Subject: two-station robot welding cell

Hello,

We sell welding equipment to small metalworking shops that can't find enough welders. We want our own robotic MIG/MAG welding cell: one six-axis arm, and two positioners that turn the work, so that the arm welds at one while the operator loads the other. We expect to sell 60 a year. It is a middle-priced product, so cost matters, but it must run two shifts for years among spatter and grinding dust.

The work is up to 1.1 m by 0.4 m and 250 kg, with its centre of mass up to 150 mm off the turning axis. It should turn half over, either way, within 3 s. Operators load standing, with the turning axis 0.75 to 1.0 m above the floor. The arm carries 6 kg, torch included.

Our controller and welding source stand beside the cell. The controller feeds the drives with 220 V three-phase, 7 kW at most. The torch is air-cooled, for 350 A, and fits a tool face to ISO 9409-1-40-4-M6. Wire comes on 300 mm spools of 15 kg. Each station needs clean air at 6 bar for clamping tools.

The cell must stand on 3.1 m by 3.1 m of floor and weigh no more than 1.6 t, for the fork trucks our customers have. Fences and light curtains are theirs, but nothing may turn under the operator's hands. Customers must be able to change a torch cable or a work frame themselves, and find the old position again.

The maker is an ordinary machine builder with lathes, mills, saws, presses, sheet metal, welding and painting. Foundries, moulders, forges, extruders and grinders are within reach.

Regards

# The design

**What the work asks of the cell**

250 kg at 150 mm off the axis needs 250 × 9.81 × 0.15 = 370 N m at each positioner. Half a turn in 3 s needs more than 60°/s. The torch must reach all of a 1.1 × 0.4 m piece on both stations. At 350 A, the return current must leave a turning frame without passing through a bearing or a gear.

**Where the two stations stand**

| Choice | Alternatives | Why they lose |
|---|---|---|
| Two fixed stations in a V of 30° | Parallel stations | About 2.2 m wide instead of 2.7 m, but the waist turns 180° between stations instead of 150°, and the operator has a longer way round the front |
| | Turntable with two sides | Swings both loads, up to 500 kg, at each change, on one more drive |
| Plug-in torch with a rotary coupling in the wrist | Torch cable threaded through the wrist | The last axis wrings it, and it must be pulled through to change it |
| Columns shimmed, then pinned | Base milled after welding | Needs a mill that takes a 2.7 m weldment |
| Brushes for the return current | Trailing 70 mm² cable | Flexes through a whole turn beside the arc |

Each station's axis passes 849 mm from the waist axis. A frame sweeps a radius of 283 mm, which leaves 566 mm for the turret, its wire spool and the liner's loop, kept within 540 mm. The stations' axes lie 860 mm above the floor.

**How long the arm must be**

The farthest corner of the largest piece lies 1,213 mm from the waist axis. With the torch's body upright, the wrist is 522 mm above it, 1,065 mm from the shoulder axis. The arm gives 540 + √(200² + 695²) = 1,263 mm there, or 1,438 mm from the waist axis. The remaining 200 mm is for tilting the torch.

**What each axis needs and gets**

The needs are estimates from the links' masses, with 6 kg centred 100 mm beyond the tool face and 100 mm to the side. At full stretch the shoulder holds (15 × 0.27 + 24 × 0.57 + 10 × 1.0 + 3 × 1.26 + 6 × 1.48) × 9.81 = 396 N m.

| Axis | Needs, N m | Motor and reducer | Rated / peak, N m |
|---|---|---|---|
| Waist | acceleration only | 1.5 kW, cycloidal 121:1 | 412 / 1,029 |
| Shoulder | 396 | same | 412 / 1,029 |
| Elbow | about 130 | 750 W, cycloidal 121:1 | 167 / 412 |
| Roll | about 20 | 150 W, belt 24:30, strain wave 80:1 | 22 / 66 |
| Bend | about 15 | same | 22 / 43 |
| Twist | 6 | 150 W, belt 1:1, mitre gears, strain wave 50:1 | 11 / 33 |
| Stations | 370 | 1.5 kW, cycloidal 153:1 | 412 / 1,029 |

The reducer limits the large axes: the 1.5 kW motor's 4.8 N m × 121 = 581 N m before losses. In the arm, the reducers' own output bearings are the joints' bearings. A station's 12 N m brake holds 12 × 153 = 1,836 N m. Six M12 screws at 55 kN hold the upper arm to the shoulder by friction: 6 × 55,000 × 0.15 × 0.04 = 1,980 N m, against 1,029.

The bend and twist motors sit at the forearm's root, and belts drive the wrist, so their weight stays off the wrist.

**Keeping frame and pedestal stiff**

The frame is of 80 × 50 × 4 tube. With 2,450 N at mid-span, its two long sides sag 2,450 × 1,410³ / (48 × 210,000 × 2 × 827,000) = 0.4 mm. The pedestal is a 230 mm square tube with 8 mm walls. At the shoulder's peak torque its top tilts 0.05 mm per metre, or 0.07 mm at the wrist.

**Keeping 350 A out of the bearings**

Current passes from the work through bare rests and copper shims into the frame, then to a copper ring at the tailstock. Two 40 × 20 mm brushes share it: 350 / 16 cm² = 22 A/cm². Laminate insulates the drive flange, the tail bearing and the torch. The tail bearing aligns itself, and floats as the frame warms.

**Pieces for sixty cells a year**

Sixty sets don't repay dies. Castings come from sand, mostly with 1.2° draft and about 3 mm of stock on machined faces.

| Pieces | Material | Process |
|---|---|---|
| Base, pedestal, columns, frames | S235 tube and plate | sawn, laser or plasma cut, welded |
| Decks | S235, 4 mm | punched and embossed |
| Hoods, panels, junction boxes | DC01, 2 mm | laser, bent, powder-coated |
| Foot, turret | ductile iron | sand cast, milled |
| Upper arm, elbow, forearm, wrist | A356 | sand cast, milled |
| Roll plate | 6061-T6 | milled |
| Motor adapters, drive flanges, bearing housings | C45 | turned |
| Tail flanges, spindles | S355 | turned, welded together |
| Insulating discs, bearing liners, torch adapter | phenolic laminate | turned |
| Earth rings | copper | plasma cut |
| Rests, saddles, risers, pins | C45 | milled, sawn or turned |
| Cable guide, tool flange | stainless 304, 303 | turned |
| Feeder chassis and cover | 5052 | laser, bent |

Iron suits the foot and turret, whose weight no arm joint lifts. In the upper arm it would add some 14 kg, or 14 × 9.81 × 0.27 = 37 N m, and take the shoulder past 412 N m.

Motors, reducers, belts, mitre gears, bearings, torch, feed drive, toggle clamps, air units and buttons are bought.

**Leads that turn with the arm**

Motor and encoder leads enter two plugs on the foot that can't be swapped, loop round a trough in the foot and rise through the turret. Those for the elbow and beyond climb the upper arm in a conduit. The forearm's leads pass along the roll axis through a liner. The torch cable arches over the forearm into a coupling in the wrist's top, with its slack in a bow.

**Building it, and opening it again**

1. Weld the base from plates already faced; paint it.
2. Bolt on pedestal and headstocks; hang each frame on its drive.
3. Slide the tailstock up. Shim and shift both columns until the frame turns freely, then ream and pin them.
4. Build the arm from foot to wrist; fit feeder, reel and cables; set each axis's zero at its marks.

To change a frame, first sling it from a hoist, for its tubes and plate alone weigh over 60 kg; then unbolt it and the tailstock, draw the tailstock's dowels by their threads and slide the column back; the same dowels restore its place. The torch comes off downward and its cable upward.

**Check against the brief**

| Target | Verdict |
|---|---|
| 1.1 × 0.4 m work in reach | met with the torch's body upright, at 1,065 of 1,263 mm; the fixture plate is 1,310 × 460 mm |
| 250 kg at 150 mm | met: 370 N m, and 34 × 9.81 × 0.026 = 9 N m for the fixture plate, which lies below the axis, of 412 N m |
| Half turn in 3 s | met: 180 / 78 + 0.5 = 2.8 s with ramps of 0.5 s, which add 250 × 0.283² × 1.36 / 0.5 = 54 N m even with the whole load at the frame's corner, to the 379 held, of 1,029 at peak |
| Axis at 0.75 to 1.0 m | met: 860 mm |
| 6 kg on the arm | to be tested: shoulder at 96% of rated torque, before the tool flange and the cables are counted; these can use up the 16 N m left, so with 6 kg the controller must be set to stop the arm short of full stretch, before the shoulder has to hold more than 412 N m |
| 220 V, 7 kW | to be tested: with one station locked for loading, the motors are rated 5.7 kW before their losses; all eight together are rated 7.2 kW, so only one station may turn at a time |
| 350 A; ISO tool face; 300 mm spool | brushes' heating to be tested; the other two met: four M6 on a 40 mm circle round a 25 mm recess, and a hub for a 300 mm spool |
| Air at 6 bar | met: filter, regulator and oiler for up to 10 bar on each headstock, with a self-sealing coupler |
| 3.1 × 3.1 m floor | met: 2.63 × 2.76 m over the anchor brackets |
| 1.6 t | met by estimate: 1.4 t, to be weighed |
| No motion while loading | not met for the arm, which only the controller's zones keep away; for the frame, to be tested with the controller and the site's fence and curtains: a key switch removes its torque and sets its brake |
| Customer changes cable and frame | provided for; return to position to be tested |
| Two shifts in spatter and dust | to be tested; seals and covers are fitted; the life of reducers, belts, brushes and moving leads is still to be worked out from their makers' ratings |
| Middle price | not costed; castings and bought parts must be priced before release |

Weak spots, all still open:
- A nozzle that must point 60° from upright, back toward the pedestal, can't reach the farthest corner; the positioner must turn the work instead. The buyer must say whether any seam rules that out; if so, the arm must be longer and its shoulder drive stronger.
- A heavy load on one spot bends the 8 mm fixture plate more than the tubes, so heavy work should bear near them. Its sag between the windows under 2,450 N must be calculated, and ribs welded beneath if it is too great for the work.
- Only the controller's zones keep the arm off the stations and its own pedestal. Before release, two-channel position switches on the arm's axes, tied to each station's key and curtain, must cut its drives before it can crush an operator who is loading. Switches at the waist alone won't do: with the upper arm leaning back 30° and the forearm thrown over it, the wrist lies 540 × sin 30° + 695 - 175 = 790 mm behind the waist axis, over the other station's frame. Still to be worked out are the angles of waist, shoulder and elbow at which the switches trip, with room for the arm to stop, the places of their cams, and their leads' way through the foot. The model still lacks these switches.
- The castings' thick places may hide pores, so the first of each is cut open there before more are poured.

design.py (build123d, millimetres) builds the pieces and their assembly, and ends with product, the parts list, where each made piece names the folder of its shop programs. Its other words: bodies: what moves as one, the first standing still; joins: how the copies of a body hold; joints: a tree, each at 0 in the pose drawn; couples: gears, screws, belts and cables; cables: drawn only; order: each copy with the way it comes from, and how far; show: about six seconds of the product at work; carries: the load of its use; yearly: how many are made in a year; spec: the ratings, loads, sizes and flows of such a product; drives: what moves each axis; tools: tool points with their payload; tolerances: datums, sizes and fits that matter, by piece. Part 1 of 6:

FILE: design.py
"""Two-station robotic MIG/MAG welding cell: a six-axis arm on a pedestal between two positioners on one base.

The origin lies on the floor under the waist axis. The arm points along +x, the middle of the V of the stations.
"""
import functools
import math
from bisect import bisect
from collections import defaultdict
from itertools import accumulate

from build123d import *


# ---------------------------------------------------------------- the cell
V_ANGLE = 15  # of each station to the middle line
TAIL_AT = (1330, 523)  # middle of a tailstock's outer face; along a station, s runs from there and t across
AXIS_Z = 860  # positioner axis
TUBE_W, TUBE_H, TUBE_WALL, TUBE_R = 60, 80, 4, 6  # base tubes
BLOCK_H, BLOCK_W = 56, 100
DECK_T = 4
TREAD, TREAD_PITCH, TREAD_EDGE = (28, 5.5, 1.5), 45, 26
TUBE_Z = BLOCK_H + TUBE_H / 2
DECK_Z = BLOCK_H + TUBE_H + DECK_T
DECK_EDGE = [(-2270, 570), (-2270, -260), (-1830, -260), (-1830, 0), (-1370, 295), (-850, 295), (-290, -60), (-290, -260), (60, -260), (60, 265)]  # s, t
PEDESTAL_PAD, PEDESTAL_PAD_T = 430, 24  # it lies on the base's tubes, in an opening of the deck
DECK_SEAM = PEDESTAL_PAD / 2 + 1  # x of the seam between the deck plates, and half the opening
SPINE_Y, RIB_X, HEAD_RIB_S, TAIL_RIB_S = 150, (-DECK_SEAM, DECK_SEAM), -1950, -150  # framing under the deck
BRACKET_W, BRACKET_OUT, BRACKET_H, BRACKET_T, BRACKET_R = 120, 85, 70, 6, 8
CORNER_FOOT_T, MID_FOOT_S, REAR_FOOT_Y = -195, -1110, 350
PAD_T, SOLE_T, WALL, SKIM = 14, 19, 10, 1  # pads on the deck, sole plates and walls of the columns; what is faced off a plate that mates
COLUMN_SHIM, DOWEL = (50, 1), (10, 30)  # a shim under each bolt of a column; two dowels locate each column, the pedestal and the arm
PULL_THREAD, COLUMN_HOLE = (6, 10, 16), 15  # a column's dowels are drawn by their thread: size, length, drilled depth; its bolt holes let it shift 1.5 each way
DIAMOND_PLAY, DIAMOND_LAND = 0.02, 0.2  # a second pin that only clocks is relieved to lands of this share of its diameter, so the two holes' distance may be 0.07 out
PLUG_WELDS, PLUG_WELD_D = (200, 300), 13  # holes through which a column's pad is plug-welded to the deck
COLUMN_Z = DECK_Z + PAD_T + COLUMN_SHIM[1] + SOLE_T
SHEET, SHEET_R = 2, 2  # red covers and their bend radius

PEDESTAL_W, PEDESTAL_SOLE, PEDESTAL_BOLTS, PEDESTAL_CAP = 230, 400, 340, 360
MOUNT_Z = 750  # top of the pedestal
PEDESTAL_Z = DECK_Z - DECK_T + PEDESTAL_PAD_T + SOLE_T
PEDESTAL_L, PEDESTAL_WALL, PEDESTAL_R = MOUNT_Z - SOLE_T - PEDESTAL_Z, 8, 16

HEAD_FACE, HEAD_L, HEAD_W, HEAD_TOP = -1870, 340, 400, 795
HEAD_MID = HEAD_FACE - HEAD_L / 2
HEAD_SOLE, HEAD_PAD, HEAD_BOLTS, HEAD_SOLE_S = (410, 496), (420, 512), (340, 452), HEAD_MID - 8
HOOD_TOP, HOOD_BEVEL, HOOD_LAP, HOOD_RIM = 1215, 80, 20, 20
HOOD_SCREWS = [(s, HEAD_TOP - HOOD_LAP / 2) for s in (-110, 110)]
HOOD_FRONT_SCREWS = [(-180, 1107), (0, 1192), (180, 1107)]
BUTTON_S, BUTTON_Z, BUTTON_HOLE, KEY_Z = [-95 + 38 * k for k in range(6)], 1070, 22.5, 988
SOCKET_HOLE, CLINCH_HOLE = 32.5, 5.4
LEGEND = (30, 45, 1)  # holder of a label, behind each push button
DOOR, DOOR_Z = (300, 490), 445
UPRIGHT_FACE, UPRIGHT_T, UPRIGHT_Z = -1890, 25, (710, 990)  # carries the drive
ADAPTER_D, ADAPTER_FLANGE, ADAPTER_PCD = 170, 220, 198  # of the ring that joins reducer and motor
BOX_L, BOX_H, BOX_D, BOX_S, BOX_Z, BOX_SCREWS, BOX_LID = 260, 310, 170, 20, 530, (200, 240), 22
BOX_WAY, BOX_WAY_Y, BOX_EARTH_Y = 60, 70, -50  # cable way and earth screw
GASKET = (10, 4.5)  # foam in the lid, which the box's rim squeezes to 3
AIR_S, AIR_Z, AIR_SCREWS, AIR_PORT, AIR_OUT = -60, 440, [(-9, 32), (9, 32)], 92, 40

TAIL_L, TAIL_W, TAIL_TOP = 230, 370, 1035
TAIL_SOLE, TAIL_PAD, TAIL_BOLTS = (300, 470), (334, 504), (234, 424)
TAIL_PANEL, TAIL_PANEL_Z = (135, 200), 700
SOCKET_PANEL, SOCKET_PANEL_Z = (135, 122), 378
BACK_PANEL, BACK_PANEL_Z = (230, 278), 447
PANEL_EDGE = 9  # from a panel's edge to its screws
ARCH_W, ARCH_D, ARCH_LOW, ARCH_MID = 164, 90, -122, 18  # rounded cover, heights from the axis
ARCH_SCREWS = [(0, ARCH_MID + ARCH_W / 2 + 9), (-50, ARCH_LOW - 8), (50, ARCH_LOW - 8)]
LID_SCREWS = (TAIL_L - WALL, TAIL_W - 50)
CARTRIDGE_D, CARTRIDGE_FLANGE, CARTRIDGE_PCD, CARTRIDGE_T, CAP_T = 116, 160, 135, 15, 8  # tail bearing housing
TAIL_BEARING, TAIL_BEARING_Z = (50, 90, 23), -12  # 2210-2RS: it aligns itself, and floats as the frame grows warm
TAIL_LINER, TAIL_LINER_Z = (100, 30), -16  # insulates the bearing from the column
SPINDLE_D, SPINDLE_BORE, SPINDLE_END = 60, 30, -32
BRUSH_R, BRUSH_SCREWS, EARTH_RING = 106, [(-62, -9), (62, -9)], (240, 160, 8)  # welding return
BRUSH_FACE, BRUSH_TURNS, BRUSH_FLOOR = (40, 20), (-13, 13), 40  # two brushes on one track share the current
RING_PCD, RETURN_GLAND_R = 176, 240  # the ring's screws lie inside the brush's track

FRAME_L, FRAME_W, FRAME_TUBE, FRAME_S = 1410, 560, (50, 80), -1090
END_PLATE, END_T, END_BOLTS = (190, 220), 19, (120, 156)
GUSSET = (130, 30, 5)  # on each corner of a frame: leg, width of its tips, thickness
FLANGE_D, FLANGE_T, FLANGE_SPIGOT = 240, 25, 6
INSULATION, DRIVE_SPIGOT_D, BOLT_BUSH = 4, 48, (16, 22.5, 24, 3)  # a disc and five bushes keep the welding current out of the reducer; bush: body, length, collar, its height
FRAME_PIN, FRAME_PIN_AT = (12, 40), (0, END_BOLTS[1] / 2)  # clocks the frame on its drive
FIXTURE_T, FIXTURE_Z = 8, -30
CLAMP_HOLES, CLAMP_REACH, RISER, RISERS = (26, 24), 58, 40, {"Clamp riser": 40, "Tall clamp riser": 65}
RESTS = {"Low rest block": 23, "Rest block": 48}  # one lies under each clamp's pad, which presses a tube of 25 into its V
CLAMPS = [  # along and across the frame, turn, riser
    [(-400, -90, 0, 0), (-240, 20, 200, 0), (-70, -50, 20, 0), (150, -130, 110, 0), (-70, 190, 190, 1), (330, 190, 180, 1)],
    [(-160, -190, 30, 1), (200, -190, 20, 1), (250, -60, 200, 0), (450, -130, 160, 0), (590, -20, 100, 0)]]
CONTACT_T = 0.5  # soft copper between each rest and its bare seat leads the welding current into the frame
REST_BLOCKS, REST = [(-320, -150), (-150, 110), (30, 60), (420, 60)], (70, 15, 20)  # length, depth of the V, thickness
PINS, PIN = [(100, -30), (420, -190), (-520, 80)], (24, 50)
SADDLE_AT, SADDLE = (-235, -140), (100, 70, 40)
FIXTURE_WINDOWS, FIXTURE_WINDOW = [(-480, 165), (-290, 165), (120, 165), (520, 165), (-540, -160)], (150, 80)

# ---------------------------------------------------------------- the arm
SHOULDER = (175, 395)  # out from the waist axis, above the foot
UPPER_ARM, ELBOW_RISE, FOREARM, WRIST_DROP = 540, 200, 695, 122
LEAN = 2
FOOT_R, FOOT_H, FOOT_BOLTS, FOOT_LUG, FOOT_BOX = 150, 175, 300, 20, (-325, 254, 135)  # box: rear face, width, height
FOOT_BOSS_Z, FOOT_BOSS_T, FOOT_PINS = 150, 22, [(120, -120), (120, 120)]  # seat of the waist reducer, and dowels in the sole
FOOT_PLATE, FOOT_PLATE_Z, FOOT_PLATE_SCREWS = (232, 116, 5), 68, (214, 98)
FOOT_PLUGS, BOARD, BOARD_AT, BOARD_SCREWS, BOARD_CELL = [(-76, 0), (-24, 0)], (84, 60, 1.6), (50, 0), (76, 52), (-26, 15)
BOARD_PLUGS, FOOT_EARTH = [(10 * k - 26, -21) for k in range(6)], (-50, -28)
BATTERY_LID, BATTERY_WINDOW, BATTERY_SCREWS = (100, 88, 4), (88, 64), (76, 76)  # the board comes out on a lid of its own
PLUG_WINDOW, PLUG_SCREWS = (35, 60), (32, 83)  # panel cut-out of a heavy-duty connector, size 10 B
TROUGH_FLOOR, TROUGH_PCD, CLIP_LOOP = 11, 202, (20, 14)  # the harness lies in a trough round the foot's boss; a clip's loop from its screw
CLIP_ANGLES, CLIP_R = (135, 225), TROUGH_PCD / 2 + CLIP_LOOP[0]
BUFFERS, BUFFER_H, BUFFER_COLLAR, BUFFER_M, WAIST_BUFFER_X, WAIST_LUG_T = {"Stop buffer": 36, "Elbow buffer": 28}, 42, (30, 16), 20, -176, 22
RIM_BORE, RIM_STEPS, SKIRT_BORE = 260, [(287, FOOT_H + 7), (274, FOOT_H + 17)], 290  # the foot's rim steps up inside the turret's skirt: diameter and top of each step
V_RING, DRAIN_GROOVE = (6.5, 8), (10, 3)  # section of the waist's seal as fitted; a groove in the sole leads each drain into the open
TURRET_TOP, TURRET_STEP, TURRET_GLANDS = 234, 67, [(-60, -98), (0, 114)]
TURRET_LIP, TURRET_BLOCK, DECK_CUTTER = 4, (56, 20, 3, 170, 240), 63  # bead round the deck's edge; block on the support's front: length, height, radius, x, z
TURRET_RIB, TURRET_RIB_Y, TURRET_RIB_T = [(-32, 226), (92, 226), (92, 320), (70, 320), (-32, 254)], -81, 12  # rib from the shoulder back to the deck
CABLE_ARM_AT, CABLE_ARM_TURN, CABLE_ARM, CABLE_ARM_SCREWS = (-112, -50), -75, (108, 24, 6), [(0, 0), (32, 0)]  # carries the welding lines above the foot's box: length, width, thickness
HOSE_LOOP, HOSE_CLIP_TURN = (26, 19), -40
ARM_Y, CHEEK_Y, ARM_OUT = -112, -96, -190  # face of the reducers' carriers, rim of their shrouds, the upper arm's caps
SHOULDER_R, ELBOW_R, HUB_FLOOR = 88, 80, 22
HUB_CAP, HUB_CAP_PCD, HUB_MOUTH = 126, 116, 106
EYE_PAD, EYE_PAD_AT, EYE_BOSS = (66, 52), (48, 249), (36, 3)  # pad for a lifting eye on the upper arm's front
EYE_M, EYE_DEPTH, TURRET_EYE = 16, 33, (-52, 108)  # eye bolts DIN 580 M16: shank 27, 350 kg across; with a second one in the turret, the arm's 160 kg hang between them
UPPER_ARM_ROWS = [(-88, -88, 88, 113, 186, 5, 145), (8, -87, 87, 113, 186, 5, 145), (90, -68, 68, 114, 185, 5, 145), (170, -52, 52, 115, 183, 5, 145), (270, -44, 44, 116, 182, 5, 145),
                  (380, -44, 44, 116, 182, 5, 145), (460, -55, 55, 115, 184, 5, 145), (534, -73, 73, 113, 186, 5, 145), (614, -74, 74, 113, 186, 5, 145)]
CONDUIT_CLAMP_Z, CONDUIT_CLAMP, CONDUIT_SCREWS, CONDUIT_PAD_Y = (150, 402), (84, 42, 20), [(-35, 0), (35, 0)], -185
CONDUITS, SLEEVE_D, SQUEEZE = [(11, 32), (-17, 20)], 12, 0.5  # across the upper arm, diameter; the sleeve lies on the thinner one
# A lug of the upper arm meets a stop pin squarely, 2 to 3 degrees past each end of a range. Angles run forward from upright.
SHOULDER_STOP_R, SHOULDER_STOPS, ELBOW_STOP_R, ELBOW_STOP = 116, (192, 228), 105, 51
STOP_LUGS, STOP_LUG_Y = [(0, 45, 128), (0, -45, 128), (UPPER_ARM, 144, 116), (UPPER_ARM, -129, 116)], (-114, -153)  # hub, angle of the face, radius of the tip
SUPPORT_ROWS = [(200, 66, 142, -70, 32, 4, 0), (240, 70, 160, -84, 30, 4, 0), (285, 76, 192, -92, 28, 4, 0), (322, 84, 220, -93, 26, 4, 0)]
ELBOW_BACK, ELBOW_FRONT, ELBOW_FAR, ELBOW_WALL = -62, 196, 45, 18
ELBOW_ROWS = [(ELBOW_BACK - 4, 112, 244, -66, 66, 5, 0), (10, 106, 254, -68, 68, 5, 0), (90, 102, 264, -70, 70, 5, 0), (ELBOW_FRONT + 4, 100, 266, -70, 70, 5, 0)]
ELBOW_COLLAR_X, ROLL_PLATE, ROLL_PLATE_Z, ROLL_PLATE_T = 88, (148, 182, 46), 187, 15  # width, height, corner radius
ROLL_PLATE_SCREWS = [(y, z) for y in (-66, 66) for z in (-30, 30)] + [(y, z) for y in (-30, 30) for z in (-81, 81)]
ROLL_PINS, ROLL_PIN_SUNK = [(-65, 0), (65, 0)], 9  # a dowel and a diamond pin, level with the roll axis, locate its plate on the elbow
LEAD_CLIP_Y, LEAD_LOOP = -24, (16, 9)  # a clip on the elbow's back wall holds the forearm's leads
ELBOW_PORT, PORT_Y, PORT_W, PORT_SCREWS = (136, 178), -80, 72, 56
COLLAR_SCREW = (184, 230)  # closes a spare thread for a cable holder, on the collar's near side
FEEDER_SCREWS, FEEDER_SCREWS_Z = (90, 70), 178
FEEDER_L, FEEDER_Y, FEEDER_Z, FEEDER_BEVEL, FEEDER_T = 222, (-108, 124), (66, 347), 46, 4  # so that it clears the turret with the arm folded back
FEED_AT, FEED_SCREWS, FEEDER_SOCKET = (50, 303), [(-72, 0), (-40, 0)], (-56, 286)  # y and z
OUTLET_D, OUTLET_WINDOW, OUTLET_PLATE = 29, 44, (110, 52, 3)  # the live torch connector, its window in the chassis, and the plate that insulates it
FEEDER_INLETS, VALVE_AT, VALVE_SCREWS = [FEED_AT, (-8, 136)], (10, 20), [(-9, 0), (9, 0)]  # the wire comes in straight; gas valve on the floor
FEEDER_WINDOW, FEEDER_DOOR, LATCH_UP = (160, 150, 48), (180, 59), 22  # a door in the cover's far side opens on the rolls: length, sill and reach up the bevel
HINGE, HINGE_SCREWS, HINGE_Y = (32, 1, 2.5, 20), [(9.1, y) for y in (-60, 0, 60)], 146  # its piano hinge: width, leaf, pin, knuckle's length
LATCH_DEEP, LATCH_FLATS, LATCH_CAM = 18, 20, (35, 16, 2)  # quarter-turn latch for the usual cut-out, 22.5 with flats 20.2 apart
REEL_AT, REEL_D, REEL_W, REEL_Y, REEL_T, REEL_SCREWS, REEL_GUIDE = (-220, 407), 300, 100, 66, 10, [(-110, -12), (-110, 26)], (-450, 505)
GUIDE_TURN, GUIDE_SCREWS = -50, [(0, -10), (0, 10)]
ROOT_R, ROOT_FRONT, ROOT_FLOOR, ROOT_BOX = 76, 298, 12, (250, 410, -114, -34, 50)  # motor box: x0, x1, z0, z1, far side
ROOT_CAP_SCREWS, ROOT_FLAT = [(-50, 0), (0, 50), (50, 0)], 268
MOTOR_HATCH, MOTOR_HATCH_AT, MOTOR_WELL, MOTOR_HATCH_SCREWS = (102, 100), (354, -3, -32), (86, 70), (40, 87)  # over the plugs of the bend and twist motors
BEAM_IN, BEAM_OUT, BEAM_R, BEAM_KNOTS = -58, -94, 48, [(320, -72), (405, -70), (FOREARM, 0)]
BEAM_SCREWS = [(x, z) for x in (303, 346, 394) for z in (-42, -106)]
BEAM_PINS = [(324, -42), (370, -106)]
COVER_SCREWS = [(279, -72), (374, -20), (410, -110), (500, -89.5), (590, 21.5), (604, -64), (FOREARM + 41, 0)]
COVER_RIM, COVER_TOP = -108, -124
WRIST_MOTOR_Z, MOTOR_PLATE, MOTOR_PLATE_SCREWS, BELT_STANDOFF = -74, (44, 69, 4), [(0, -29), (0, 29)], 19.5
WRIST_FLOOR, WRIST_FAR, WRIST_TOP, WRIST_CAP, WRIST_CAP_PCD, WRIST_ROOM = -30.5, 30, 42, 69, 62, 54  # the far end is a flat cap
LOBE_ROWS = [(-88, -37, 20, -83, -51, 4, -68), (-50, -41, 30, -86.5, -44, 4, -68), (0, -44, 40, -89.5, -38, 4, -68)]
TOOL_FLANGE, TOOL_PCD, TOOL_RECESS, TOOL_RECESS_DEPTH = (66, 12), 40, 25, 6  # ISO 9409-1-40-4-M6
TORCH_D, TORCH_L, ADAPTER, NECK_D, NECK_BEND, NECK_RUNS, NECK_R = 66, 240, (56, 22), 18, 33, (42, 90), 60
ADAPTER_COLLAR, ADAPTER_SLEEVE, SLEEVE_HEAD, ADAPTER_SQUEEZE = 4, 11, (12, 1), 0.15  # the collar keeps the torch off the tool flange; the heads of the screws' sleeves squeeze the laminate before their ends seat
ADAPTER_KEY, INSERT, MOUNT_DRAW = (-TOOL_PCD / 2, 0), (8, 5, 10), 0.2  # a dowel clocks the torch; two screws in steel inserts, in countersinks that lie off, draw it onto the collar
STEM_D, STEM_PIN, STEM_TOP, WIRE_WAY = 16, (12, 24), 30, 6  # the torch's insulated stem reaches up through the wrist, and ends in a contact pin
COUPLING, COUPLING_FLANGE, COUPLING_SCREWS, TORCH_CABLE_D = (30, 48), 3, [(0, -23.5), (0, 23.5)], 24  # the pin turns in the torch cable's coupling, which is sunk in the wrist's top
MARK = (2.5, 4)  # a pair of drilled dots meets at the zero of each axis
STOCK, DRAFT, PILOT = 3, 1.2, 3  # machining stock, draft of castings, depth of pilots

# ---------------------------------------------------------------- drives
# servo: frame, length, pilot, pilot height, shaft, shaft length, key, bolt circle, screw, flange
BIG_SERVO, ELBOW_SERVO, WRIST_SERVO = (130, 228, 110, 5, 22, 55, 8, 145, 8, 12), (80, 150, 70, 3, 19, 35, 6, 90, 6, 8), (40, 115, 30, 2.5, 8, 25, 3, 46, 4, 5)
# cycloidal reducer: flange, spigot, case circle, carrier, carrier circle, carrier screw, seat to motor face
BIG_CYCLO, ELBOW_CYCLO = (159, 130, 146, 110, 80, 12, 38), (145, 120, 133, 100, 72, 10, 36)
CYCLO_FLANGE, CYCLO_SPIGOT, CYCLO_OUT, CYCLO_PILOT = 22, 18, 46, 5
GREASE_PORTS = {BIG_CYCLO: (76, 195, 75), ELBOW_CYCLO: (50, 195, 15)}  # beside the motor: radius, and the angles of nipple and outlet
NIPPLE_M, OUTLET_M, GREASE_DEPTH, GREASE_WAY, GREASE_SLANT = 6, 8, 16, 4.8, 30
# hollow strain wave unit, after the catalogue's sizes 25, 17 and 20
WAVE = {"roll": dict(od=115, flange=9, pcd=102, screw=4, body=90, depth=27.5, out=21, length=55.5, bore=29, shaft=35, out_d=76, out_pcd=57, out_n=12, out_m=4, in_d=42, in_pcd=35.5),
        "bend": dict(od=84, flange=7, pcd=74, screw=3, body=64, depth=28.5, out=20, length=56.5, bore=19, shaft=24, out_d=54, out_pcd=40, out_n=12, out_m=3, in_d=32, in_pcd=25.5),
        "twist": dict(od=95, flange=8, pcd=84, screw=3, body=74, depth=25.5, out=19, length=51.5, bore=21, shaft=26, out_d=62, out_pcd=46, out_n=8, out_m=4, in_d=34, in_pcd=27.5)}
BELT_PITCH, BELT_W, PULLEY_W, SMALL_TEETH, LARGE_TEETH = 5, 9, 12, 24, 30  # HTD 5M
BELTS = {"roll": (LARGE_TEETH, 51), "bend": (LARGE_TEETH, 160), "twist": (SMALL_TEETH, 177)}  # teeth of the driven pulley and of the belt
MITRE_MODULE, MITRE_TEETH, MITRE_FACE, MITRE_BACK, MITRE_FRONT, MITRE_HUB, MITRE_SPIRAL = 1.5, 32, 7, 27, 21.5, (36, 2), 35
CROSS_BEARING, CROSS_D, CROSS_FLAT, SHIM = (10, 19, 5), 12, 4, 0.5  # 6800; the shims are picked to set backlash and end play
GUIDE_BEARING = (20, 27, 4)  # 6704, in the tool flange: it steadies the cable guide, and closes the gears' grease room
FACE_CORD, FACE_GROOVE = 1.5, (2.05, 1.2)  # O-ring under a motor's flange, and its recess: 20% squeeze, 72% fill
PRESS = 0.02  # interference of dowels and bearing rings

CLEAR = {3: 3.4, 4: 4.5, 5: 5.5, 6: 6.6, 8: 9, 10: 11, 12: 13.5, 16: 18}
PITCH = {3: 0.5, 4: 0.7, 5: 0.8, 6: 1, 8: 1.25, 10: 1.5, 12: 1.75, 16: 2, 20: 1.5, 22: 1.5, 32: 1.5, 50: 1.5}
CAP_HEAD = {3: (5.5, 2.5), 4: (7, 3), 5: (8.5, 4), 6: (10, 5), 8: (13, 6), 10: (16, 8), 12: (18, 10)}  # head, key
SUNK_HEAD = 1.12  # radius of a countersunk head, in threads' diameters
WASHERS = {4: (12, 4.3, 1), 6: (18, 6.4, 1.6), 10: (20, 10.5, 2), 12: (24, 13, 2.5), 16: (30, 17, 3)}

# ---------------------------------------------------------------- helpers
X, Y, Z = Vector(1, 0, 0), Vector(0, 1, 0), Vector(0, 0, 1)
UP, DOWN = (Align.CENTER, Align.CENTER, Align.MIN), (Align.CENTER, Align.CENTER, Align.MAX)
CUT = Mode.SUBTRACT


def sin(angle):
    return math.sin(math.radians(angle))


def cos(angle):
    return math.cos(math.radians(angle))


def tan(angle):
    return math.tan(math.radians(angle))


def top(z, x=0, y=0):
    return Plane((x, y, z), X, Z)


def under(z, x=0, y=0):
    return Plane((x, y, z), X, -Z)


def near(y, x=0, z=0):
    """A face that looks along -y; on it, points are (x, z)."""
    return Plane((x, y, z), X, -Y)


def far(y, x=0, z=0):
    return Plane((x, y, z), X, Y)


def front(x, y=0, z=0):
    """A face that looks along +x; on it, points are (y, z)."""
    return Plane((x, y, z), Y, X)


def back(x, y=0, z=0):
    return Plane((x, y, z), -Y, -X)


def flip(plane):
    return Plane(plane.origin, plane.x_dir, -plane.z_dir)


def ring(d, count, start=0):
    return [(d / 2 * cos(start + 360 * k / count), d / 2 * sin(start + 360 * k / count)) for k in range(count)]


def clock(r, angle):
    """A point at an angle from straight up, clockwise."""
    return r * sin(angle), r * cos(angle)


def grid(a, b, x=0, y=0):
    return [(x + i * a / 2, y + j * b / 2) for i in (-1, 1) for j in (-1, 1)]


def mirrored(points):
    return [(x, -y) for x, y in points]


def turn2(points, angle, x=0, y=0):
    return [(x + u * cos(angle) - v * sin(angle), y + u * sin(angle) + v * cos(angle)) for u, v in points]


def holes(plane, points, d, depth, lead=0):
    """Holes into a face; lead starts them so far outside it."""
    with Locations(*[plane.location * Pos(x, y, lead) for x, y in points]):
        Cylinder(d / 2, depth + lead, align=DOWN, mode=CUT)


def bore(plane, d, depth, lead=0, edge=0):
    holes(plane, [(0, 0)], d, depth, lead)
    if edge:  # lead-in
        with Locations(plane.location):
            Cone(d / 2, d / 2 + edge, edge, align=DOWN, mode=CUT)


def zero_mark(plane):
    bore(plane, *MARK)


def turned(profile, plane=Plane.XY, mode=Mode.ADD):
    """Revolves (radius, height) points about the plane's normal."""
    with BuildSketch(Plane(plane.origin, plane.x_dir, -plane.y_dir)) as section:
        Polygon(*profile, align=None)
    revolve(section.sketch, Axis(plane.origin, plane.z_dir), mode=mode)


def raise_up(shape, plane, height, taper=0, mode=Mode.ADD):
    """Extrudes a flat shape from a plane, along its normal."""
    flat = shape.faces()[0]
    flat = plane * (flat if flat.normal_at().Z > 0 else -flat)
    extrude(flat, amount=height, dir=plane.z_dir, taper=taper, mode=mode)


def drafted(shape, plane, low, high, mode=Mode.ADD):
    """A flat shape on a parting plane, drawn out to both sides with draft."""
    raise_up(shape, plane, high, DRAFT, mode)
    raise_up(Face(shape.faces()[0].outer_wire().mirror(Plane.XZ)), flip(plane), -low, DRAFT, mode)


def ridge(plane):
    """Trims the stock on a face to a low roof, for draft; its ridge runs along the plane's y."""
    for side in (-1, 1):
        split(bisect_by=Plane(plane.origin, z_dir=plane.z_dir * cos(DRAFT) + plane.x_dir * side * sin(DRAFT)), keep=Keep.BOTTOM)


def rounded_box(w, h, r, x=0, y=0):
    with BuildSketch() as shape:
        with Locations((x, y)):
            RectangleRounded(w, h, r) if r else Rectangle(w, h)
    return shape.sketch


def outline(points, r=0):
    with BuildSketch() as shape:
        Polygon(*points, align=None)
        if r:
            fillet(shape.vertices(), r)
    return shape.sketch


def belt_line(circles):
    """The convex outline round circles (x, y, r), which are listed anticlockwise."""
    pairs = list(zip(circles, circles[1:] + circles[:1]))
    ways = [math.degrees(math.atan2(b[1] - a[1], b[0] - a[0]) - math.acos((a[2] - b[2]) / math.dist(a[:2], b[:2]))) for a, b in pairs]
    on = lambda c, angle: (c[0] + c[2] * cos(angle), c[1] + c[2] * sin(angle))
    with BuildSketch() as shape:
        with BuildLine():
            for (a, b), way, next_way in zip(pairs, ways, ways[1:] + ways[:1]):
                Line(on(a, way), on(b, way))
                ThreePointArc(on(b, way), on(b, way + (next_way - way) % 360 / 2), on(b, next_way))
        make_face()
    return shape.sketch


def flange(start, end, t, r, shape):
    """Bends a flange up from the edge start-end of a sheet that lies left of it. shape: its height beyond the bend, or points (along, up)."""
    a, b = Vector(*start), Vector(*end)
    along, length = (b - a).normalized(), (b - a).length
    out = along.cross(Z)
    with BuildSketch(Plane(a + Z * (t + r), out, -along)) as bend:
        Circle(r + t)
        Circle(r, mode=CUT)
        Rectangle(r + t, r + t, align=(Align.MIN, Align.MAX), mode=Mode.INTERSECT)
    extrude(bend.sketch, amount=length, dir=along)
    points = shape if isinstance(shape, list) else [(length, shape), (0, shape)]
    raise_up(outline([(0, 0), (length, 0), *points]), Plane(a + out * r + Z * (t + r), along, out), t)


def wrap(points, t, r, width, z=0):
    """A strip bent round the outside of a line that turns right; its width runs up from z."""
    with BuildSketch() as section:
        with BuildLine():
            FilletPolyline(*points, radius=r)
            lines = [(Vector(*b) - Vector(*a)).normalized() for a, b in zip(points, points[1:])]
            lefts = [Z.cross(v) for v in lines]
            outer = [Vector(*p) + (u + v) * (t / (1 + u.dot(v))) for p, u, v in zip(points, lefts[:1] + lefts, lefts + lefts[-1:])]
            FilletPolyline(*outer, radius=r + t)
            Line(points[0], outer[0])
            Line(points[-1], outer[-1])
        make_face()
    raise_up(section.sketch, top(z), width)


# ---------------------------------------------------------------- lofted bodies
def section(x, y0, y1, z0, z1, n, mid, slope, side):
    """The outline across X at x: y0 to y1 wide at height mid, z0 to z1 high. n: 2 an ellipse, 3 full, 6 nearly square; (above, below) if they differ. Both halves lean in from mid by slope, the draft."""
    y, half, edges = (y0 + y1) / 2, (y1 - y0) / 2, []
    for high, power in zip((z1 - mid, z0 - mid), n if isinstance(n, tuple) else (n, n)):
        if abs(high) < 1e-6:
            edges.append(Edge.make_line((x, y1, mid), (x, y0, mid)))
            continue
        lean = min(slope * abs(high), 0.6 * half)
        turns = [k * math.pi / 400 for k in range(401)]
        rise = [abs(math.sin(t)) ** (2 / power) if 0 < k < 400 else 0 for k, t in enumerate(turns)]
        fine = [Vector(x, y + (half - lean * r) * math.copysign(abs(math.cos(t)) ** (2 / power), math.cos(t)), mid + high * r) for t, r in zip(turns, rise)]
        run = [0, *accumulate((b - a).length for a, b in zip(fine, fine[1:]))]
        spots = [(bisect(run, s := run[-1] * k / 12) - 1, s) for k in range(1, 12)]
        points = [fine[0], *(fine[i] + (fine[i + 1] - fine[i]) * ((s - run[i]) / (run[i + 1] - run[i])) for i, s in spots), fine[-1]]
        ways = [Vector(0, -lean, way * high).normalized() * (run[-1] / 12) for way in (1, -1)]
        edges.append(Edge.make_spline(points, ways, parameters=list(range(13)), scale=False))
    return Wire([edges[side < 0], Edge.make_line((x, y0, mid), (x, y1, mid))] if side else edges)


def rounded(s, depth, how):
    """Rows that close the end s over depth: a "dome", a barrel about "y" or "z" (which narrows at its tip, for draft), or "flat" with an edge of that radius."""
    x, y0, y1, z0, z1, n, mid = s
    y, out = (y0 + y1) / 2, []
    for f in (0.12, 0.2, 0.3, 0.4, 0.5, 0.6, 0.7, 0.8, 0.87, 0.93, 0.97, 0.99, 1):
        fy, fz = {"dome": (f, f), "y": (1, f), "z": (f, 1 - (1 - f) ** 4 * 1.3), "flat": (1, 1)}[how]
        edge = abs(depth) * (1 - f) * (how == "flat")
        out.append((x + depth * (1 - math.sqrt(1 - f * f)), y + (y0 - y) * fy + edge, y + (y1 - y) * fy - edge, mid + (z0 - mid) * fz + edge, mid + (z1 - mid) * fz - edge, n, mid))
    return out


def even(rows):
    """Rows at even steps, on curves that pass through the given ones and never overshoot them: a loft through uneven sections bulges."""
    flat = [(*r[:5], *(r[5] if isinstance(r[5], tuple) else (r[5], r[5])), r[6]) for r in rows]
    steps = [math.hypot(b[0] - a[0], max(abs(v - u) for u, v in zip(a[1:5], b[1:5]))) for a, b in zip(flat, flat[1:])]
    rates = [[(v - u) / h for u, v in zip(a, b)] for a, b, h in zip(flat, flat[1:], steps)]
    slopes = [rates[0], *([2 * p * q / (p + q) if p * q > 0 else 0 for p, q in zip(a, b)] for a, b in zip(rates, rates[1:])), rates[-1]]
    out, count = [], min(max(round(sum(steps) / 15), 20), 40)
    for i in range(count):
        s, k = i * sum(steps) / (count - 1), 0
        while k < len(steps) - 1 and s > steps[k]:
            s, k = s - steps[k], k + 1
        t, h = s / steps[k], steps[k]
        r = [(1 + 2 * t) * (1 - t) ** 2 * a + t * (1 - t) ** 2 * h * p + t * t * (3 - 2 * t) * b + t * t * (t - 1) * h * q for a, b, p, q in zip(flat[k], flat[k + 1], slopes[k], slopes[k + 1])]
        out.append((*r[:5], (r[5], r[6]), r[7]))
    return out


def laid(rows, wall, start, end, past):
    rows = [(*r[:5], r[5] if len(r) > 5 else 2.5, r[6] if len(r) > 6 else (r[3] + r[4]) / 2) for r in rows]
    if wall:
        slope = lambda k, i: (rows[min(k + 1, len(rows) - 1)][i] - rows[max(k - 1, 0)][i]) / (rows[min(k + 1, len(rows) - 1)][0] - rows[max(k - 1, 0)][0])
        rows = [(r[0], *(r[i] + wall * math.hypot(1, slope(k, i)) * (1 if i % 2 else -1) for i in range(1, 5)), *r[5:]) for k, r in enumerate(rows)]
    for way, how in ((1, start), (-1, end)):
        first, rest = (rows[0], rows[1:]) if way > 0 else (rows[-1], rows[-2::-1])
        first = (first[0] + way * (wall if how else -past * bool(wall)), *first[1:])
        rows = ((rounded(first, way * max(how[0] - wall, 1), how[1]) if how else [first]) + rest)[::way]
    return even(rows)


def body(rows, wall=0.0, start=None, end=None, side=0, past=1.0, draft=1.5, at=Plane.XY):
    """A smooth solid along X through rows (x, y0, y1, z0, z1, n, mid); n and mid may be left off; mid = z0 (a flat bottom) is for solid bodies with square or dome ends only.
    start, end: (depth, "dome", "y", "z" or "flat") closes that end inside the first or last x, round or with an edge radius, and the next row lies further in than depth; None cuts it square and leaves it open.
    With wall: the room inside, which runs past an open end. side: 1 or -1 gives only what lies above or below mid; a room then reaches 1 past it, so that a half shell is the one less the other. at: where X, Y and Z lie."""
    rows = [(*r[:6], r[6] - side * bool(wall)) for r in laid(rows, wall, start, end, past)]
    near = [(rows[max(k - 1, 0)], rows[min(k + 1, len(rows) - 1)]) for k in range(len(rows))]
    steep = [min(math.hypot(1, max(abs(b[1] - a[1]), abs(b[2] - a[2])) / (b[0] - a[0])), 4) for a, b in near]
    return Solid.make_loft([at * section(*r, math.tan(math.radians(draft)) * s, side) for r, s in zip(rows, steep)])


# ---------------------------------------------------------------- base
def in_cell(s, t):
    """A point of the near station in the cell's x and y."""
    return turn2([(s, t)], V_ANGLE, TAIL_AT[0], -TAIL_AT[1])[0]


EDGE = [in_cell(*p) for p in DECK_EDGE]
RIM = EDGE + mirrored(EDGE)[::-1]  # the base's outline, anticlockwise


def heading(a, b):
    return math.degrees(math.atan2(b[1] - a[1], b[0] - a[0]))


def rim_tube(k):
    """Start, heading, length and mitres of the tube inside edge k of the outline."""
    before, a, b, after = (RIM[(k + i) % len(RIM)] for i in (-1, 0, 1, 2))
    first, last = (((heading(q, r) - heading(p, q) + 180) % 360 - 180) / 2 for p, q, r in ((before, a, b), (a, b, after)))
    start = turn2([(TUBE_W / 2 * tan(first), TUBE_W / 2)], heading(a, b), *a)[0]
    return start, heading(a, b), math.dist(a, b) - TUBE_W / 2 * (tan(first) + tan(last)), first, -last


def rib(point, angle, first, last):
    """A tube through a point, cut to lie between two faces, each given by a point and a heading."""
    reach = [((p[0] - point[0]) * sin(h) - (p[1] - point[1]) * cos(h)) / sin(h - angle) for p, h in (first, last)]
    return turn2([(reach[0], 0)], angle, *point)[0], angle, reach[1] - reach[0], *(90 - (h - angle) % 180 for _, h in (first, last))


def inside(k):
    a, b = RIM[k], RIM[(k + 1) % len(RIM)]
    return turn2([(0, TUBE_W)], heading(a, b), *a)[0], heading(a, b)


SPINE_OUT, SPINE_IN = ((0, -SPINE_Y - TUBE_W / 2), 0), ((0, -SPINE_Y + TUBE_W / 2), 0)
RIM_NAMES = ["Head back tube", "Head outer tube", "Head front tube", "Head diagonal tube", "Waist tube", "Tail diagonal tube", "Tail front tube", "Tail outer tube", "Tail back tube"]
BASE_TUBES = {name: rim_tube(k) for k, name in enumerate(RIM_NAMES)} | {
    "Front cross tube": rim_tube(len(EDGE) - 1), "Rear cross tube": rim_tube(len(RIM) - 1),
    "Spine tube": rib((0, -SPINE_Y), 0, inside(len(RIM) - 1), inside(len(EDGE) - 1)),
    "Head rib": rib(in_cell(HEAD_RIB_S, 0), 90 + V_ANGLE, inside(1), SPINE_OUT), "Tail rib": rib(in_cell(TAIL_RIB_S, 0), 90 + V_ANGLE, inside(7), SPINE_OUT),
    "Rear rib": rib((RIB_X[0], 0), 90, inside(3), SPINE_OUT), "Front rib": rib((RIB_X[1], 0), 90, inside(4), SPINE_OUT),
    "Spine rib": rib((0, 0), 90, SPINE_IN, ((0, SPINE_Y - TUBE_W / 2), 0))}


def make_tube(length, first=0, last=0, w=TUBE_W, h=TUBE_H):
    """A rectangular tube along x; first and last are its mitres."""
    with BuildPart() as tube:
        with BuildSketch(front(-w)):
            RectangleRounded(w, h, TUBE_R)
            RectangleRounded(w - 2 * TUBE_WALL, h - 2 * TUBE_WALL, TUBE_R - TUBE_WALL, mode=CUT)
        extrude(amount=length + 2 * w)
        split(bisect_by=Plane((0, 0, 0), z_dir=(cos(first), -sin(first), 0)), keep=Keep.TOP)
        split(bisect_by=Plane((length, 0, 0), z_dir=(cos(last), -sin(last), 0)), keep=Keep.BOTTOM)
    return tube.part


def make_base_tube(name):
    return make_tube(*BASE_TUBES[name][2:])


def make_foot_block():
    return make_tube(BLOCK_H, w=BLOCK_W, h=BLOCK_W)


def make_foot_bracket():
    half, high = BRACKET_W / 2 - BRACKET_T - BRACKET_R, BRACKET_H - BRACKET_T - BRACKET_R
    with BuildPart() as bracket:
        raise_up(rounded_box(BRACKET_OUT, 2 * half, 0, BRACKET_OUT / 2), Plane.XY, BRACKET_T)
        flange((0, -half), (BRACKET_OUT, -half), BRACKET_T, BRACKET_R, [(BRACKET_OUT, 16), (25, high), (0, high)])
        flange((BRACKET_OUT, half), (0, half), BRACKET_T, BRACKET_R, [(BRACKET_OUT, high), (BRACKET_OUT - 25, high), (0, 16)])
        holes(top(BRACKET_T), [(BRACKET_OUT / 2, 0)], 22.5, BRACKET_T)  # for an M20 anchor
    return bracket.part


SEAM_Y = EDGE[4][1] + (DECK_SEAM - EDGE[4][0]) * tan(V_ANGLE)
REAR_DECK = [(EDGE[0][0], 0), *EDGE[:5], (DECK_SEAM, SEAM_Y), (DECK_SEAM, -DECK_SEAM), (-DECK_SEAM, -DECK_SEAM), (-DECK_SEAM, 0)]
FRONT_DECK = [(DECK_SEAM, SEAM_Y), *EDGE[5:], *mirrored(EDGE[5:])[::-1], (DECK_SEAM, -SEAM_Y)]
PADS = [(in_cell(HEAD_SOLE_S, 0), V_ANGLE, HEAD_PAD), (in_cell(-TAIL_L / 2, 0), V_ANGLE, TAIL_PAD), ((0, 0), 0, (PEDESTAL_PAD, PEDESTAL_PAD))]


def on_pad(x, y):
    return any(all(abs(u) < size / 2 + TREAD_EDGE for u, size in zip(turn2([(x - at[0], -abs(y) - at[1])], -angle)[0], pad)) for at, angle, pad in PADS)


def treads(points):
    """Middle and turn of each tread of a deck plate; they keep clear of its edges and of the pads."""
    field, reach = offset(outline(points), -TREAD_EDGE, kind=Kind.INTERSECTION).face(), range(-36, 36)
    spots = [(TREAD_PITCH * i, TREAD_PITCH * (j + 0.5), 45 * (-1) ** abs(i + j)) for i in reach for j in reach]
    return [(x, y, angle) for x, y, angle in spots if field.is_inside((x, y, 0)) and not on_pad(x, y)]


def make_deck(points):
    (length, width, high), spots = TREAD, treads(points)
    with BuildPart() as tread:
        raise_up(rounded_box(length + 2 * high, width + 2 * high, 0), Plane.XY, high, 45)
    with BuildPart() as deck:
        raise_up(outline(points), Plane.XY, DECK_T)
        for z, mode in ((DECK_T, Mode.ADD), (0, CUT)):
            with Locations(*[Pos(x, y, z) * Rot(0, 0, angle) for x, y, angle in spots]):
                add(tread.part, mode=mode)
    return deck.part


@functools.cache
def make_near_deck():
    return make_deck(REAR_DECK)


def make_far_deck():
    return mirror(make_near_deck(), Plane.XZ)


def make_front_deck():
    return make_deck(FRONT_DECK)


PIN_TIGHT, PIN_FREE = DOWEL[0] - PRESS, DOWEL[0] + 0.01
PIN_PAIRED = DOWEL[0] - 0.01  # one reamer goes through sole and pad, after welding and lining up


def dowels(bolts):
    """Between the bolts, on two sides."""
    return [(0, side * bolts[1] / 2) for side in (-1, 1)]


def make_bolted_plate(size, t, bolts, d, pin, vent=0, plug_welded=False):
    with BuildPart() as plate:
        raise_up(rounded_box(*size, 6), Plane.XY, t)
        holes(top(t), grid(*bolts), d, t)
        holes(top(t), dowels(bolts), pin, t)
        if vent:
            bore(top(t), vent, t)
        if plug_welded:
            holes(top(t), grid(*PLUG_WELDS), PLUG_WELD_D, t)
    return plate.part


def make_head_pad():
    return make_bolted_plate(HEAD_PAD, PAD_T, HEAD_BOLTS, 12, PIN_PAIRED, plug_welded=True)


def make_tail_pad():
    return make_bolted_plate(TAIL_PAD, PAD_T, TAIL_BOLTS, 12, PIN_PAIRED, plug_welded=True)


def make_pedestal_pad():
    return make_bolted_plate((PEDESTAL_PAD, PEDESTAL_PAD), PEDESTAL_PAD_T, (PEDESTAL_BOLTS, PEDESTAL_BOLTS), 16, PIN_PAIRED)


# ---------------------------------------------------------------- pedestal
def make_pedestal_sole():
    return make_bolted_plate((PEDESTAL_SOLE, PEDESTAL_SOLE), SOLE_T, (PEDESTAL_BOLTS, PEDESTAL_BOLTS), CLEAR[16], PIN_PAIRED, 150)


def make_pedestal_cap():
    with BuildPart() as cap:
        raise_up(rounded_box(PEDESTAL_CAP, PEDESTAL_CAP, 6), Plane.XY, SOLE_T)
        holes(top(SOLE_T), grid(FOOT_BOLTS, FOOT_BOLTS), 16, SOLE_T)
        holes(top(SOLE_T), FOOT_PINS, PIN_TIGHT, SOLE_T)
        bore(top(SOLE_T), 130, SOLE_T)
    return cap.part


def make_pedestal_tube():
    with BuildPart() as tube:
        with BuildSketch():
            RectangleRounded(PEDESTAL_W, PEDESTAL_W, PEDESTAL_R)
            RectangleRounded(PEDESTAL_W - 2 * PEDESTAL_WALL, PEDESTAL_W - 2 * PEDESTAL_WALL, PEDESTAL_R - PEDESTAL_WALL, mode=CUT)
        extrude(amount=PEDESTAL_L)
    return tube.part


# ---------------------------------------------------------------- headstock; walls are drawn flat, their y is the height above the floor
def panel_screws(size, z=0):
    points = grid(size[0] - 2 * PANEL_EDGE, size[1] - 2 * PANEL_EDGE, 0, z)
    return points + [(side * (size[0] / 2 - PANEL_EDGE), z) for side in (-1, 1) if size[1] > 400]


def wall_plate(width, high):
    raise_up(rounded_box(width, high - COLUMN_Z, 0, 0, (high + COLUMN_Z) / 2), Plane.XY, WALL)


def hatch(size, z):
    """The opening and the tapped holes under a panel."""
    raise_up(rounded_box(size[0] - 4.5 * PANEL_EDGE, size[1] - 4.5 * PANEL_EDGE, 10, 0, z), Plane.XY, WALL, mode=CUT)
    holes(top(WALL), panel_screws(size, z), 5, WALL)


def make_panel(size):
    with BuildPart() as panel:
        raise_up(rounded_box(*size, 6), Plane.XY, SHEET)
        holes(top(SHEET), panel_screws(size), CLEAR[5], SHEET)
    return panel.part


def make_head_sole():
    return make_bolted_plate(HEAD_SOLE, SOLE_T, HEAD_BOLTS, COLUMN_HOLE, PIN_PAIRED, 220)


def make_head_front_wall():
    with BuildPart() as wall:
        wall_plate(HEAD_W - 2 * WALL, HEAD_TOP)
        hatch(DOOR, DOOR_Z)
        holes(top(WALL), [(0, AXIS_Z)], BIG_CYCLO[0] + 16, WALL)
    return wall.part


def make_head_back_wall():
    with BuildPart() as wall:
        wall_plate(HEAD_W - 2 * WALL, HEAD_TOP)
    return wall.part

def head_side():
    half, cheek = HEAD_L / 2, UPRIGHT_FACE - HEAD_MID + 10  # the cheek braces the upright under the hood
    raise_up(outline([(-half, COLUMN_Z), (half, COLUMN_Z), (half, HEAD_TOP), (cheek, HEAD_TOP), (cheek, UPRIGHT_Z[1]), (cheek - 35, UPRIGHT_Z[1]), (-20, HEAD_TOP), (-half, HEAD_TOP)]), Plane.XY, WALL)
    holes(top(WALL), HOOD_SCREWS, 5, WALL)


def make_head_outer_wall():
    with BuildPart() as wall:
        head_side()
        holes(top(WALL), turn2(AIR_SCREWS, 0, AIR_S, AIR_Z), 5, WALL)
    return wall.part


def make_head_inner_wall():
    with BuildPart() as wall:
        head_side()
        holes(top(WALL), grid(*BOX_SCREWS, BOX_S, BOX_Z), 6, WALL)
        holes(top(WALL), [(BOX_S, BOX_Z + BOX_WAY_Y)], BOX_WAY, WALL)
        holes(top(WALL), [(BOX_S, BOX_Z + BOX_EARTH_Y)], 4, WALL)
    return wall.part


def case_screws(cyclo):
    return ring(cyclo[2], 12)


def carrier_screws(cyclo):
    return ring(cyclo[4], 6)


def servo_screws(servo):
    return ring(servo[7], 4, 45) if servo[0] > 40 else ring(servo[7], 2, 45)


def seal_recess(plane, servo):
    bore(plane, servo[2] + 2 * FACE_GROOVE[0], FACE_GROOVE[1])


def grease_ports(seat, cyclo):
    """The mouths of a reducer's nipple and outlet, on the face that takes its motor."""
    r, *angles = GREASE_PORTS[cyclo]
    return [flip(Plane(seat.from_local_coords((r * cos(a), r * sin(a), -cyclo[6])), seat.x_dir, seat.z_dir)) for a in angles]


def grease_ways(seat, cyclo):
    """Where a port lies outside the reducer's spigot, a slanted hole leads from the corner of the seat's bore to it."""
    r, *angles = GREASE_PORTS[cyclo]
    for port, m, angle in zip(grease_ports(seat, cyclo), (NIPPLE_M, OUTLET_M), angles):
        if r > cyclo[1] / 2:
            out = seat.x_dir * cos(angle) + seat.y_dir * sin(angle)
            corner, way = seat.origin + out * (cyclo[1] / 2) - seat.z_dir * (CYCLO_SPIGOT + 2), seat.z_dir * sin(GREASE_SLANT) - out * cos(GREASE_SLANT)
            bore(Plane(corner + way * 5, z_dir=way), GREASE_WAY, 5 + (r - cyclo[1] / 2) / cos(GREASE_SLANT))
        bore(port, m, GREASE_DEPTH)


ADAPTER_SCREWS = ring(ADAPTER_PCD, 8, 22.5)


def make_upright():
    """The frame's side looks up; the origin lies on the axis."""
    with BuildPart() as plate:
        raise_up(rounded_box(HEAD_W - 2 * WALL, UPRIGHT_Z[1] - UPRIGHT_Z[0], 0, 0, sum(UPRIGHT_Z) / 2 - AXIS_Z), top(-UPRIGHT_T), UPRIGHT_T)
        bore(under(-UPRIGHT_T), ADAPTER_D + 0.2, UPRIGHT_T, edge=1)
        holes(top(0), ADAPTER_SCREWS, 10, UPRIGHT_T)
        holes(top(0), grid(280, 180), 9, UPRIGHT_T)  # hold it in the welding jig and on the mill
    return plate.part


def make_motor_adapter():
    """The reducer's seat lies on z = 0; it is bored with the motor's pilot, so that the input gear runs true."""
    pilot, seat, r, rim = BIG_SERVO[2] / 2, BIG_CYCLO[1] / 2, ADAPTER_D / 2, ADAPTER_FLANGE / 2
    (wide, deep), low, floor = FACE_GROOVE, -BIG_CYCLO[6], -CYCLO_SPIGOT - 2
    with BuildPart() as adapter:
        turned([(pilot + wide, low), (rim - 1, low), (rim, low + 1), (rim, -UPRIGHT_T), (r, -UPRIGHT_T), (r, -1), (r - 1, 0), (seat + 1, 0), (seat, -1), (seat, floor), (pilot, floor), (pilot, low + deep), (pilot + wide, low + deep)])
        holes(top(0), case_screws(BIG_CYCLO), 6, 17)
        holes(under(low), servo_screws(BIG_SERVO), 8, 18)
        holes(under(low), ADAPTER_SCREWS, CLEAR[10], -low - UPRIGHT_T)
        grease_ways(top(0), BIG_CYCLO)
    return adapter.part


DRIVE_FLANGE_T = FRAME_S - FRAME_L / 2 - END_T - INSULATION - UPRIGHT_FACE - CYCLO_OUT


def make_drive_flange():
    r, seat, spigot, t = FLANGE_D / 2, BIG_CYCLO[3] / 2, DRIVE_SPIGOT_D / 2 - 0.02, DRIVE_FLANGE_T
    tip = t + INSULATION + FLANGE_SPIGOT
    with BuildPart() as disc:
        turned([(0, 0), (seat, 0), (seat, 0.5 - CYCLO_PILOT), (seat + 0.5, -CYCLO_PILOT), (r - 1, -CYCLO_PILOT), (r, 1 - CYCLO_PILOT), (r, t - 1), (r - 1, t), (spigot, t),
                (spigot, tip - 1), (spigot - 1, tip), (0, tip)])
        holes(top(t), carrier_screws(BIG_CYCLO), CLEAR[12], t)
        holes(top(t), carrier_screws(BIG_CYCLO), 19, 13)
        holes(top(t), grid(*END_BOLTS), 12, t + CYCLO_PILOT)
        holes(top(t), [FRAME_PIN_AT], FRAME_PIN[0] - PRESS, t + CYCLO_PILOT)
        zero_mark(far(r + 1, 0, 3))
    return disc.part


BUSH_HOLE = BOLT_BUSH[0] + 0.5


def make_insulating_disc():
    """Its hub lines the pilot of the frame."""
    hole, hub, tip = DRIVE_SPIGOT_D / 2, SPINDLE_D / 2 - 0.02, INSULATION + FLANGE_SPIGOT + 2
    with BuildPart() as disc:
        turned([(hole + 0.5, 0), (FLANGE_D / 2, 0), (FLANGE_D / 2, INSULATION), (hub, INSULATION), (hub, tip - 1), (hub - 1, tip), (hole, tip), (hole, 0.5)])
        holes(top(INSULATION), [*grid(*END_BOLTS), FRAME_PIN_AT], BUSH_HOLE, INSULATION)
    return disc.part


HOOD_LINE = [(-HEAD_W / 2 - 0.3, HEAD_TOP - HOOD_LAP), (-HEAD_W / 2 - 0.3, HOOD_TOP - HOOD_BEVEL), (-HEAD_W / 2 + HOOD_BEVEL, HOOD_TOP - SHEET),
             (HEAD_W / 2 - HOOD_BEVEL, HOOD_TOP - SHEET), (HEAD_W / 2 + 0.3, HOOD_TOP - HOOD_BEVEL), (HEAD_W / 2 + 0.3, HEAD_TOP - HOOD_LAP)]


def make_hood():
    """Bent about z, which runs along the station from one end of the hood; the buttons are on its -x side."""
    length = HEAD_L - 2 * HOOD_RIM
    with BuildPart() as hood:
        wrap(HOOD_LINE, SHEET, SHEET_R, length)
        side = Plane((HOOD_LINE[0][0] - SHEET, 0, length / 2), Z, -X)
        holes(side, HOOD_SCREWS, CLEAR[5], HEAD_W + 10)
        holes(side, [(BUTTON_S[0], KEY_Z), *[(s, BUTTON_Z) for s in BUTTON_S]], BUTTON_HOLE, SHEET)
    return hood.part


def hood_end():
    """An end of the hood: a plate with five rims that butt on the hood."""
    line = [Vector(*p) for p in HOOD_LINE[::-1]]
    line[0], line[-1] = (Vector(p.X, HEAD_TOP) for p in (line[0], line[-1]))
    lefts = [Z.cross((b - a).normalized()) for a, b in zip(line, line[1:])]
    corners = [p + (u + v) * (SHEET_R / (1 + u.dot(v))) for p, u, v in zip(line, lefts[:1] + lefts, lefts + lefts[-1:])]
    raise_up(outline([(p.X, p.Y) for p in corners]), Plane.XY, SHEET)
    for a, b in zip(corners, corners[1:]):
        flange(tuple(a), tuple(b), SHEET, SHEET_R, HOOD_RIM - SHEET - SHEET_R)


def make_hood_front():
    with BuildPart() as end:
        hood_end()
        with BuildSketch():  # drops over the reducer
            with Locations((0, AXIS_Z - 50)):
                SlotCenterToCenter(100, BIG_CYCLO[0] + 16, rotation=90)
        extrude(amount=SHEET, mode=CUT)
        holes(top(SHEET), HOOD_FRONT_SCREWS, CLINCH_HOLE, SHEET)
        zero_mark(top(SHEET, 0, AXIS_Z + FLANGE_D / 2 + 3))
    return end.part


def make_hood_back():
    with BuildPart() as end:
        hood_end()
        with BuildSketch():  # the motor's air
            with Locations((0, AXIS_Z + 100)):
                with GridLocations(110, 24, 2, 6):
                    SlotOverall(90, 7)
        extrude(amount=SHEET, mode=CUT)
    return end.part


def make_head_door():
    return make_panel(DOOR)


def tray(length, width, depth):
    """Its walls meet edge to edge, and the corners are welded shut."""
    a, b, high, wing = length / 2 - SHEET - SHEET_R, width / 2 - SHEET - SHEET_R, depth - SHEET - SHEET_R, SHEET_R - 0.2
    corners = [(-a, -b), (a, -b), (a, b), (-a, b)]
    raise_up(outline(corners), Plane.XY, SHEET)
    for p, q in zip(corners, corners[1:] + corners[:1]):
        end = math.dist(p, q) + wing
        flange(p, q, SHEET, SHEET_R, [(end, wing), (end, high), (-wing, high), (-wing, wing)])


LID_GAP, BOX_GLANDS = 0.3, [(-60, 90), (60, 90)]


def make_junction_box():
    with BuildPart() as box:
        tray(BOX_L, BOX_H, BOX_D)
        holes(top(SHEET), grid(*BOX_SCREWS), CLEAR[6], SHEET)
        holes(top(SHEET), [(0, BOX_WAY_Y)], BOX_WAY, SHEET)
        holes(top(SHEET), [(0, BOX_EARTH_Y)], CLEAR[4], SHEET)
        for side in (near(-BOX_H / 2, 0, BOX_D - 10), far(BOX_H / 2, 0, BOX_D - 10)):
            bore(side, CLINCH_HOLE, SHEET)
        holes(near(-BOX_H / 2), BOX_GLANDS, BUTTON_HOLE, SHEET)
    return box.part


def make_junction_lid():
    with BuildPart() as lid:
        tray(BOX_L + 2 * (SHEET + LID_GAP), BOX_H + 2 * (SHEET + LID_GAP), BOX_LID + 4)
        holes(near(-BOX_H / 2 - SHEET - LID_GAP), [(0, 10 + SHEET + SHEET_R + 1)], CLEAR[4], BOX_H + 10)
        holes(top(SHEET), [(0, BOX_EARTH_Y)], CLEAR[4], SHEET)
    return lid.part


def make_lid_gasket():
    wide, t = GASKET
    with BuildPart() as gasket:
        raise_up(rounded_box(BOX_L, BOX_H, 2), Plane.XY, t)
        raise_up(rounded_box(BOX_L - 2 * wide, BOX_H - 2 * wide, 0), Plane.XY, t, mode=CUT)
    return gasket.part


# ---------------------------------------------------------------- tailstock
WALL_TOP = TAIL_TOP - SHEET


def make_tail_sole():
    return make_bolted_plate(TAIL_SOLE, SOLE_T, TAIL_BOLTS, COLUMN_HOLE, PIN_PAIRED, 150)


def lid_holes():
    holes(far(WALL_TOP, 0, WALL / 2), [(-LID_SCREWS[1] / 2, 0), (LID_SCREWS[1] / 2, 0)], 5, 14)


def make_tail_front_wall():
    with BuildPart() as wall:
        wall_plate(TAIL_W, WALL_TOP)
        holes(top(WALL), [(0, AXIS_Z)], CARTRIDGE_D + 0.6, WALL)
        holes(top(WALL, 0, AXIS_Z), ring(CARTRIDGE_PCD, 6), 8, WALL)
        holes(top(WALL, 0, AXIS_Z - BRUSH_R), BRUSH_SCREWS, 6, WALL)
        holes(top(WALL), [(0, AXIS_Z - RETURN_GLAND_R)], 32, WALL)  # gland of the return cable
        lid_holes()
    return wall.part


def make_tail_back_wall():
    with BuildPart() as wall:
        wall_plate(TAIL_W, WALL_TOP)
        hatch(BACK_PANEL, BACK_PANEL_Z)
        holes(top(WALL), [(0, AXIS_Z)], 120, WALL)  # reaches the lock nut
        holes(top(WALL, 0, AXIS_Z), ARCH_SCREWS, 5, WALL)
        lid_holes()
    return wall.part


def make_tail_panel_wall():
    with BuildPart() as wall:
        wall_plate(TAIL_L - 2 * WALL, WALL_TOP)
        hatch(TAIL_PANEL, TAIL_PANEL_Z)
        hatch(SOCKET_PANEL, SOCKET_PANEL_Z)
    return wall.part


def make_tail_plain_wall():
    with BuildPart() as wall:
        wall_plate(TAIL_L - 2 * WALL, WALL_TOP)
    return wall.part


def make_tail_lid():
    with BuildPart() as lid:
        raise_up(rounded_box(TAIL_L, TAIL_W, 2), Plane.XY, SHEET)
        holes(top(SHEET), grid(*LID_SCREWS), CLEAR[5], SHEET)
    return lid.part


def make_tail_side_panel():
    return make_panel(TAIL_PANEL)


def make_tail_back_panel():
    return make_panel(BACK_PANEL)


RETURN_SOCKET_AT, SIGNAL_SOCKET_AT, SIGNAL_SCREWS = (0, 18), (0, -24), [(-28, -24), (28, -24)]


def make_socket_panel():
    with BuildPart() as panel:
        add(make_panel(SOCKET_PANEL))
        holes(top(SHEET), [RETURN_SOCKET_AT], SOCKET_HOLE, SHEET)
        raise_up(rounded_box(41, 17, 2, *SIGNAL_SOCKET_AT), Plane.XY, SHEET, mode=CUT)
        holes(top(SHEET), SIGNAL_SCREWS, CLINCH_HOLE, SHEET)
    return panel.part


def arch(inset=0):
    with BuildSketch() as shape:
        with Locations((0, ARCH_MID)):
            Circle(ARCH_W / 2 - inset)
            Rectangle(ARCH_W - 2 * inset, ARCH_MID - ARCH_LOW - inset, align=(Align.CENTER, Align.MAX))
        fillet(shape.vertices().group_by(Axis.Y)[0], SHEET + SHEET_R - inset)
    return shape.sketch


def make_cover_band():
    with BuildPart() as band:
        raise_up(arch(), Plane.XY, ARCH_D - 2 * SHEET)
        raise_up(arch(SHEET), Plane.XY, ARCH_D, mode=CUT)
    return band.part


def make_cover_face():
    with BuildPart() as plate:
        raise_up(arch(), Plane.XY, SHEET)
    return plate.part


def make_cover_rim():
    with BuildPart() as rim:
        with BuildSketch():
            add(arch())
            for x, y in ARCH_SCREWS:
                with Locations((x, y - math.copysign(6, y))):
                    SlotCenterToCenter(12, 16, rotation=90)
            Circle(62, mode=CUT)
        extrude(amount=SHEET)
        holes(top(SHEET), ARCH_SCREWS, CLEAR[5], SHEET)
    return rim.part
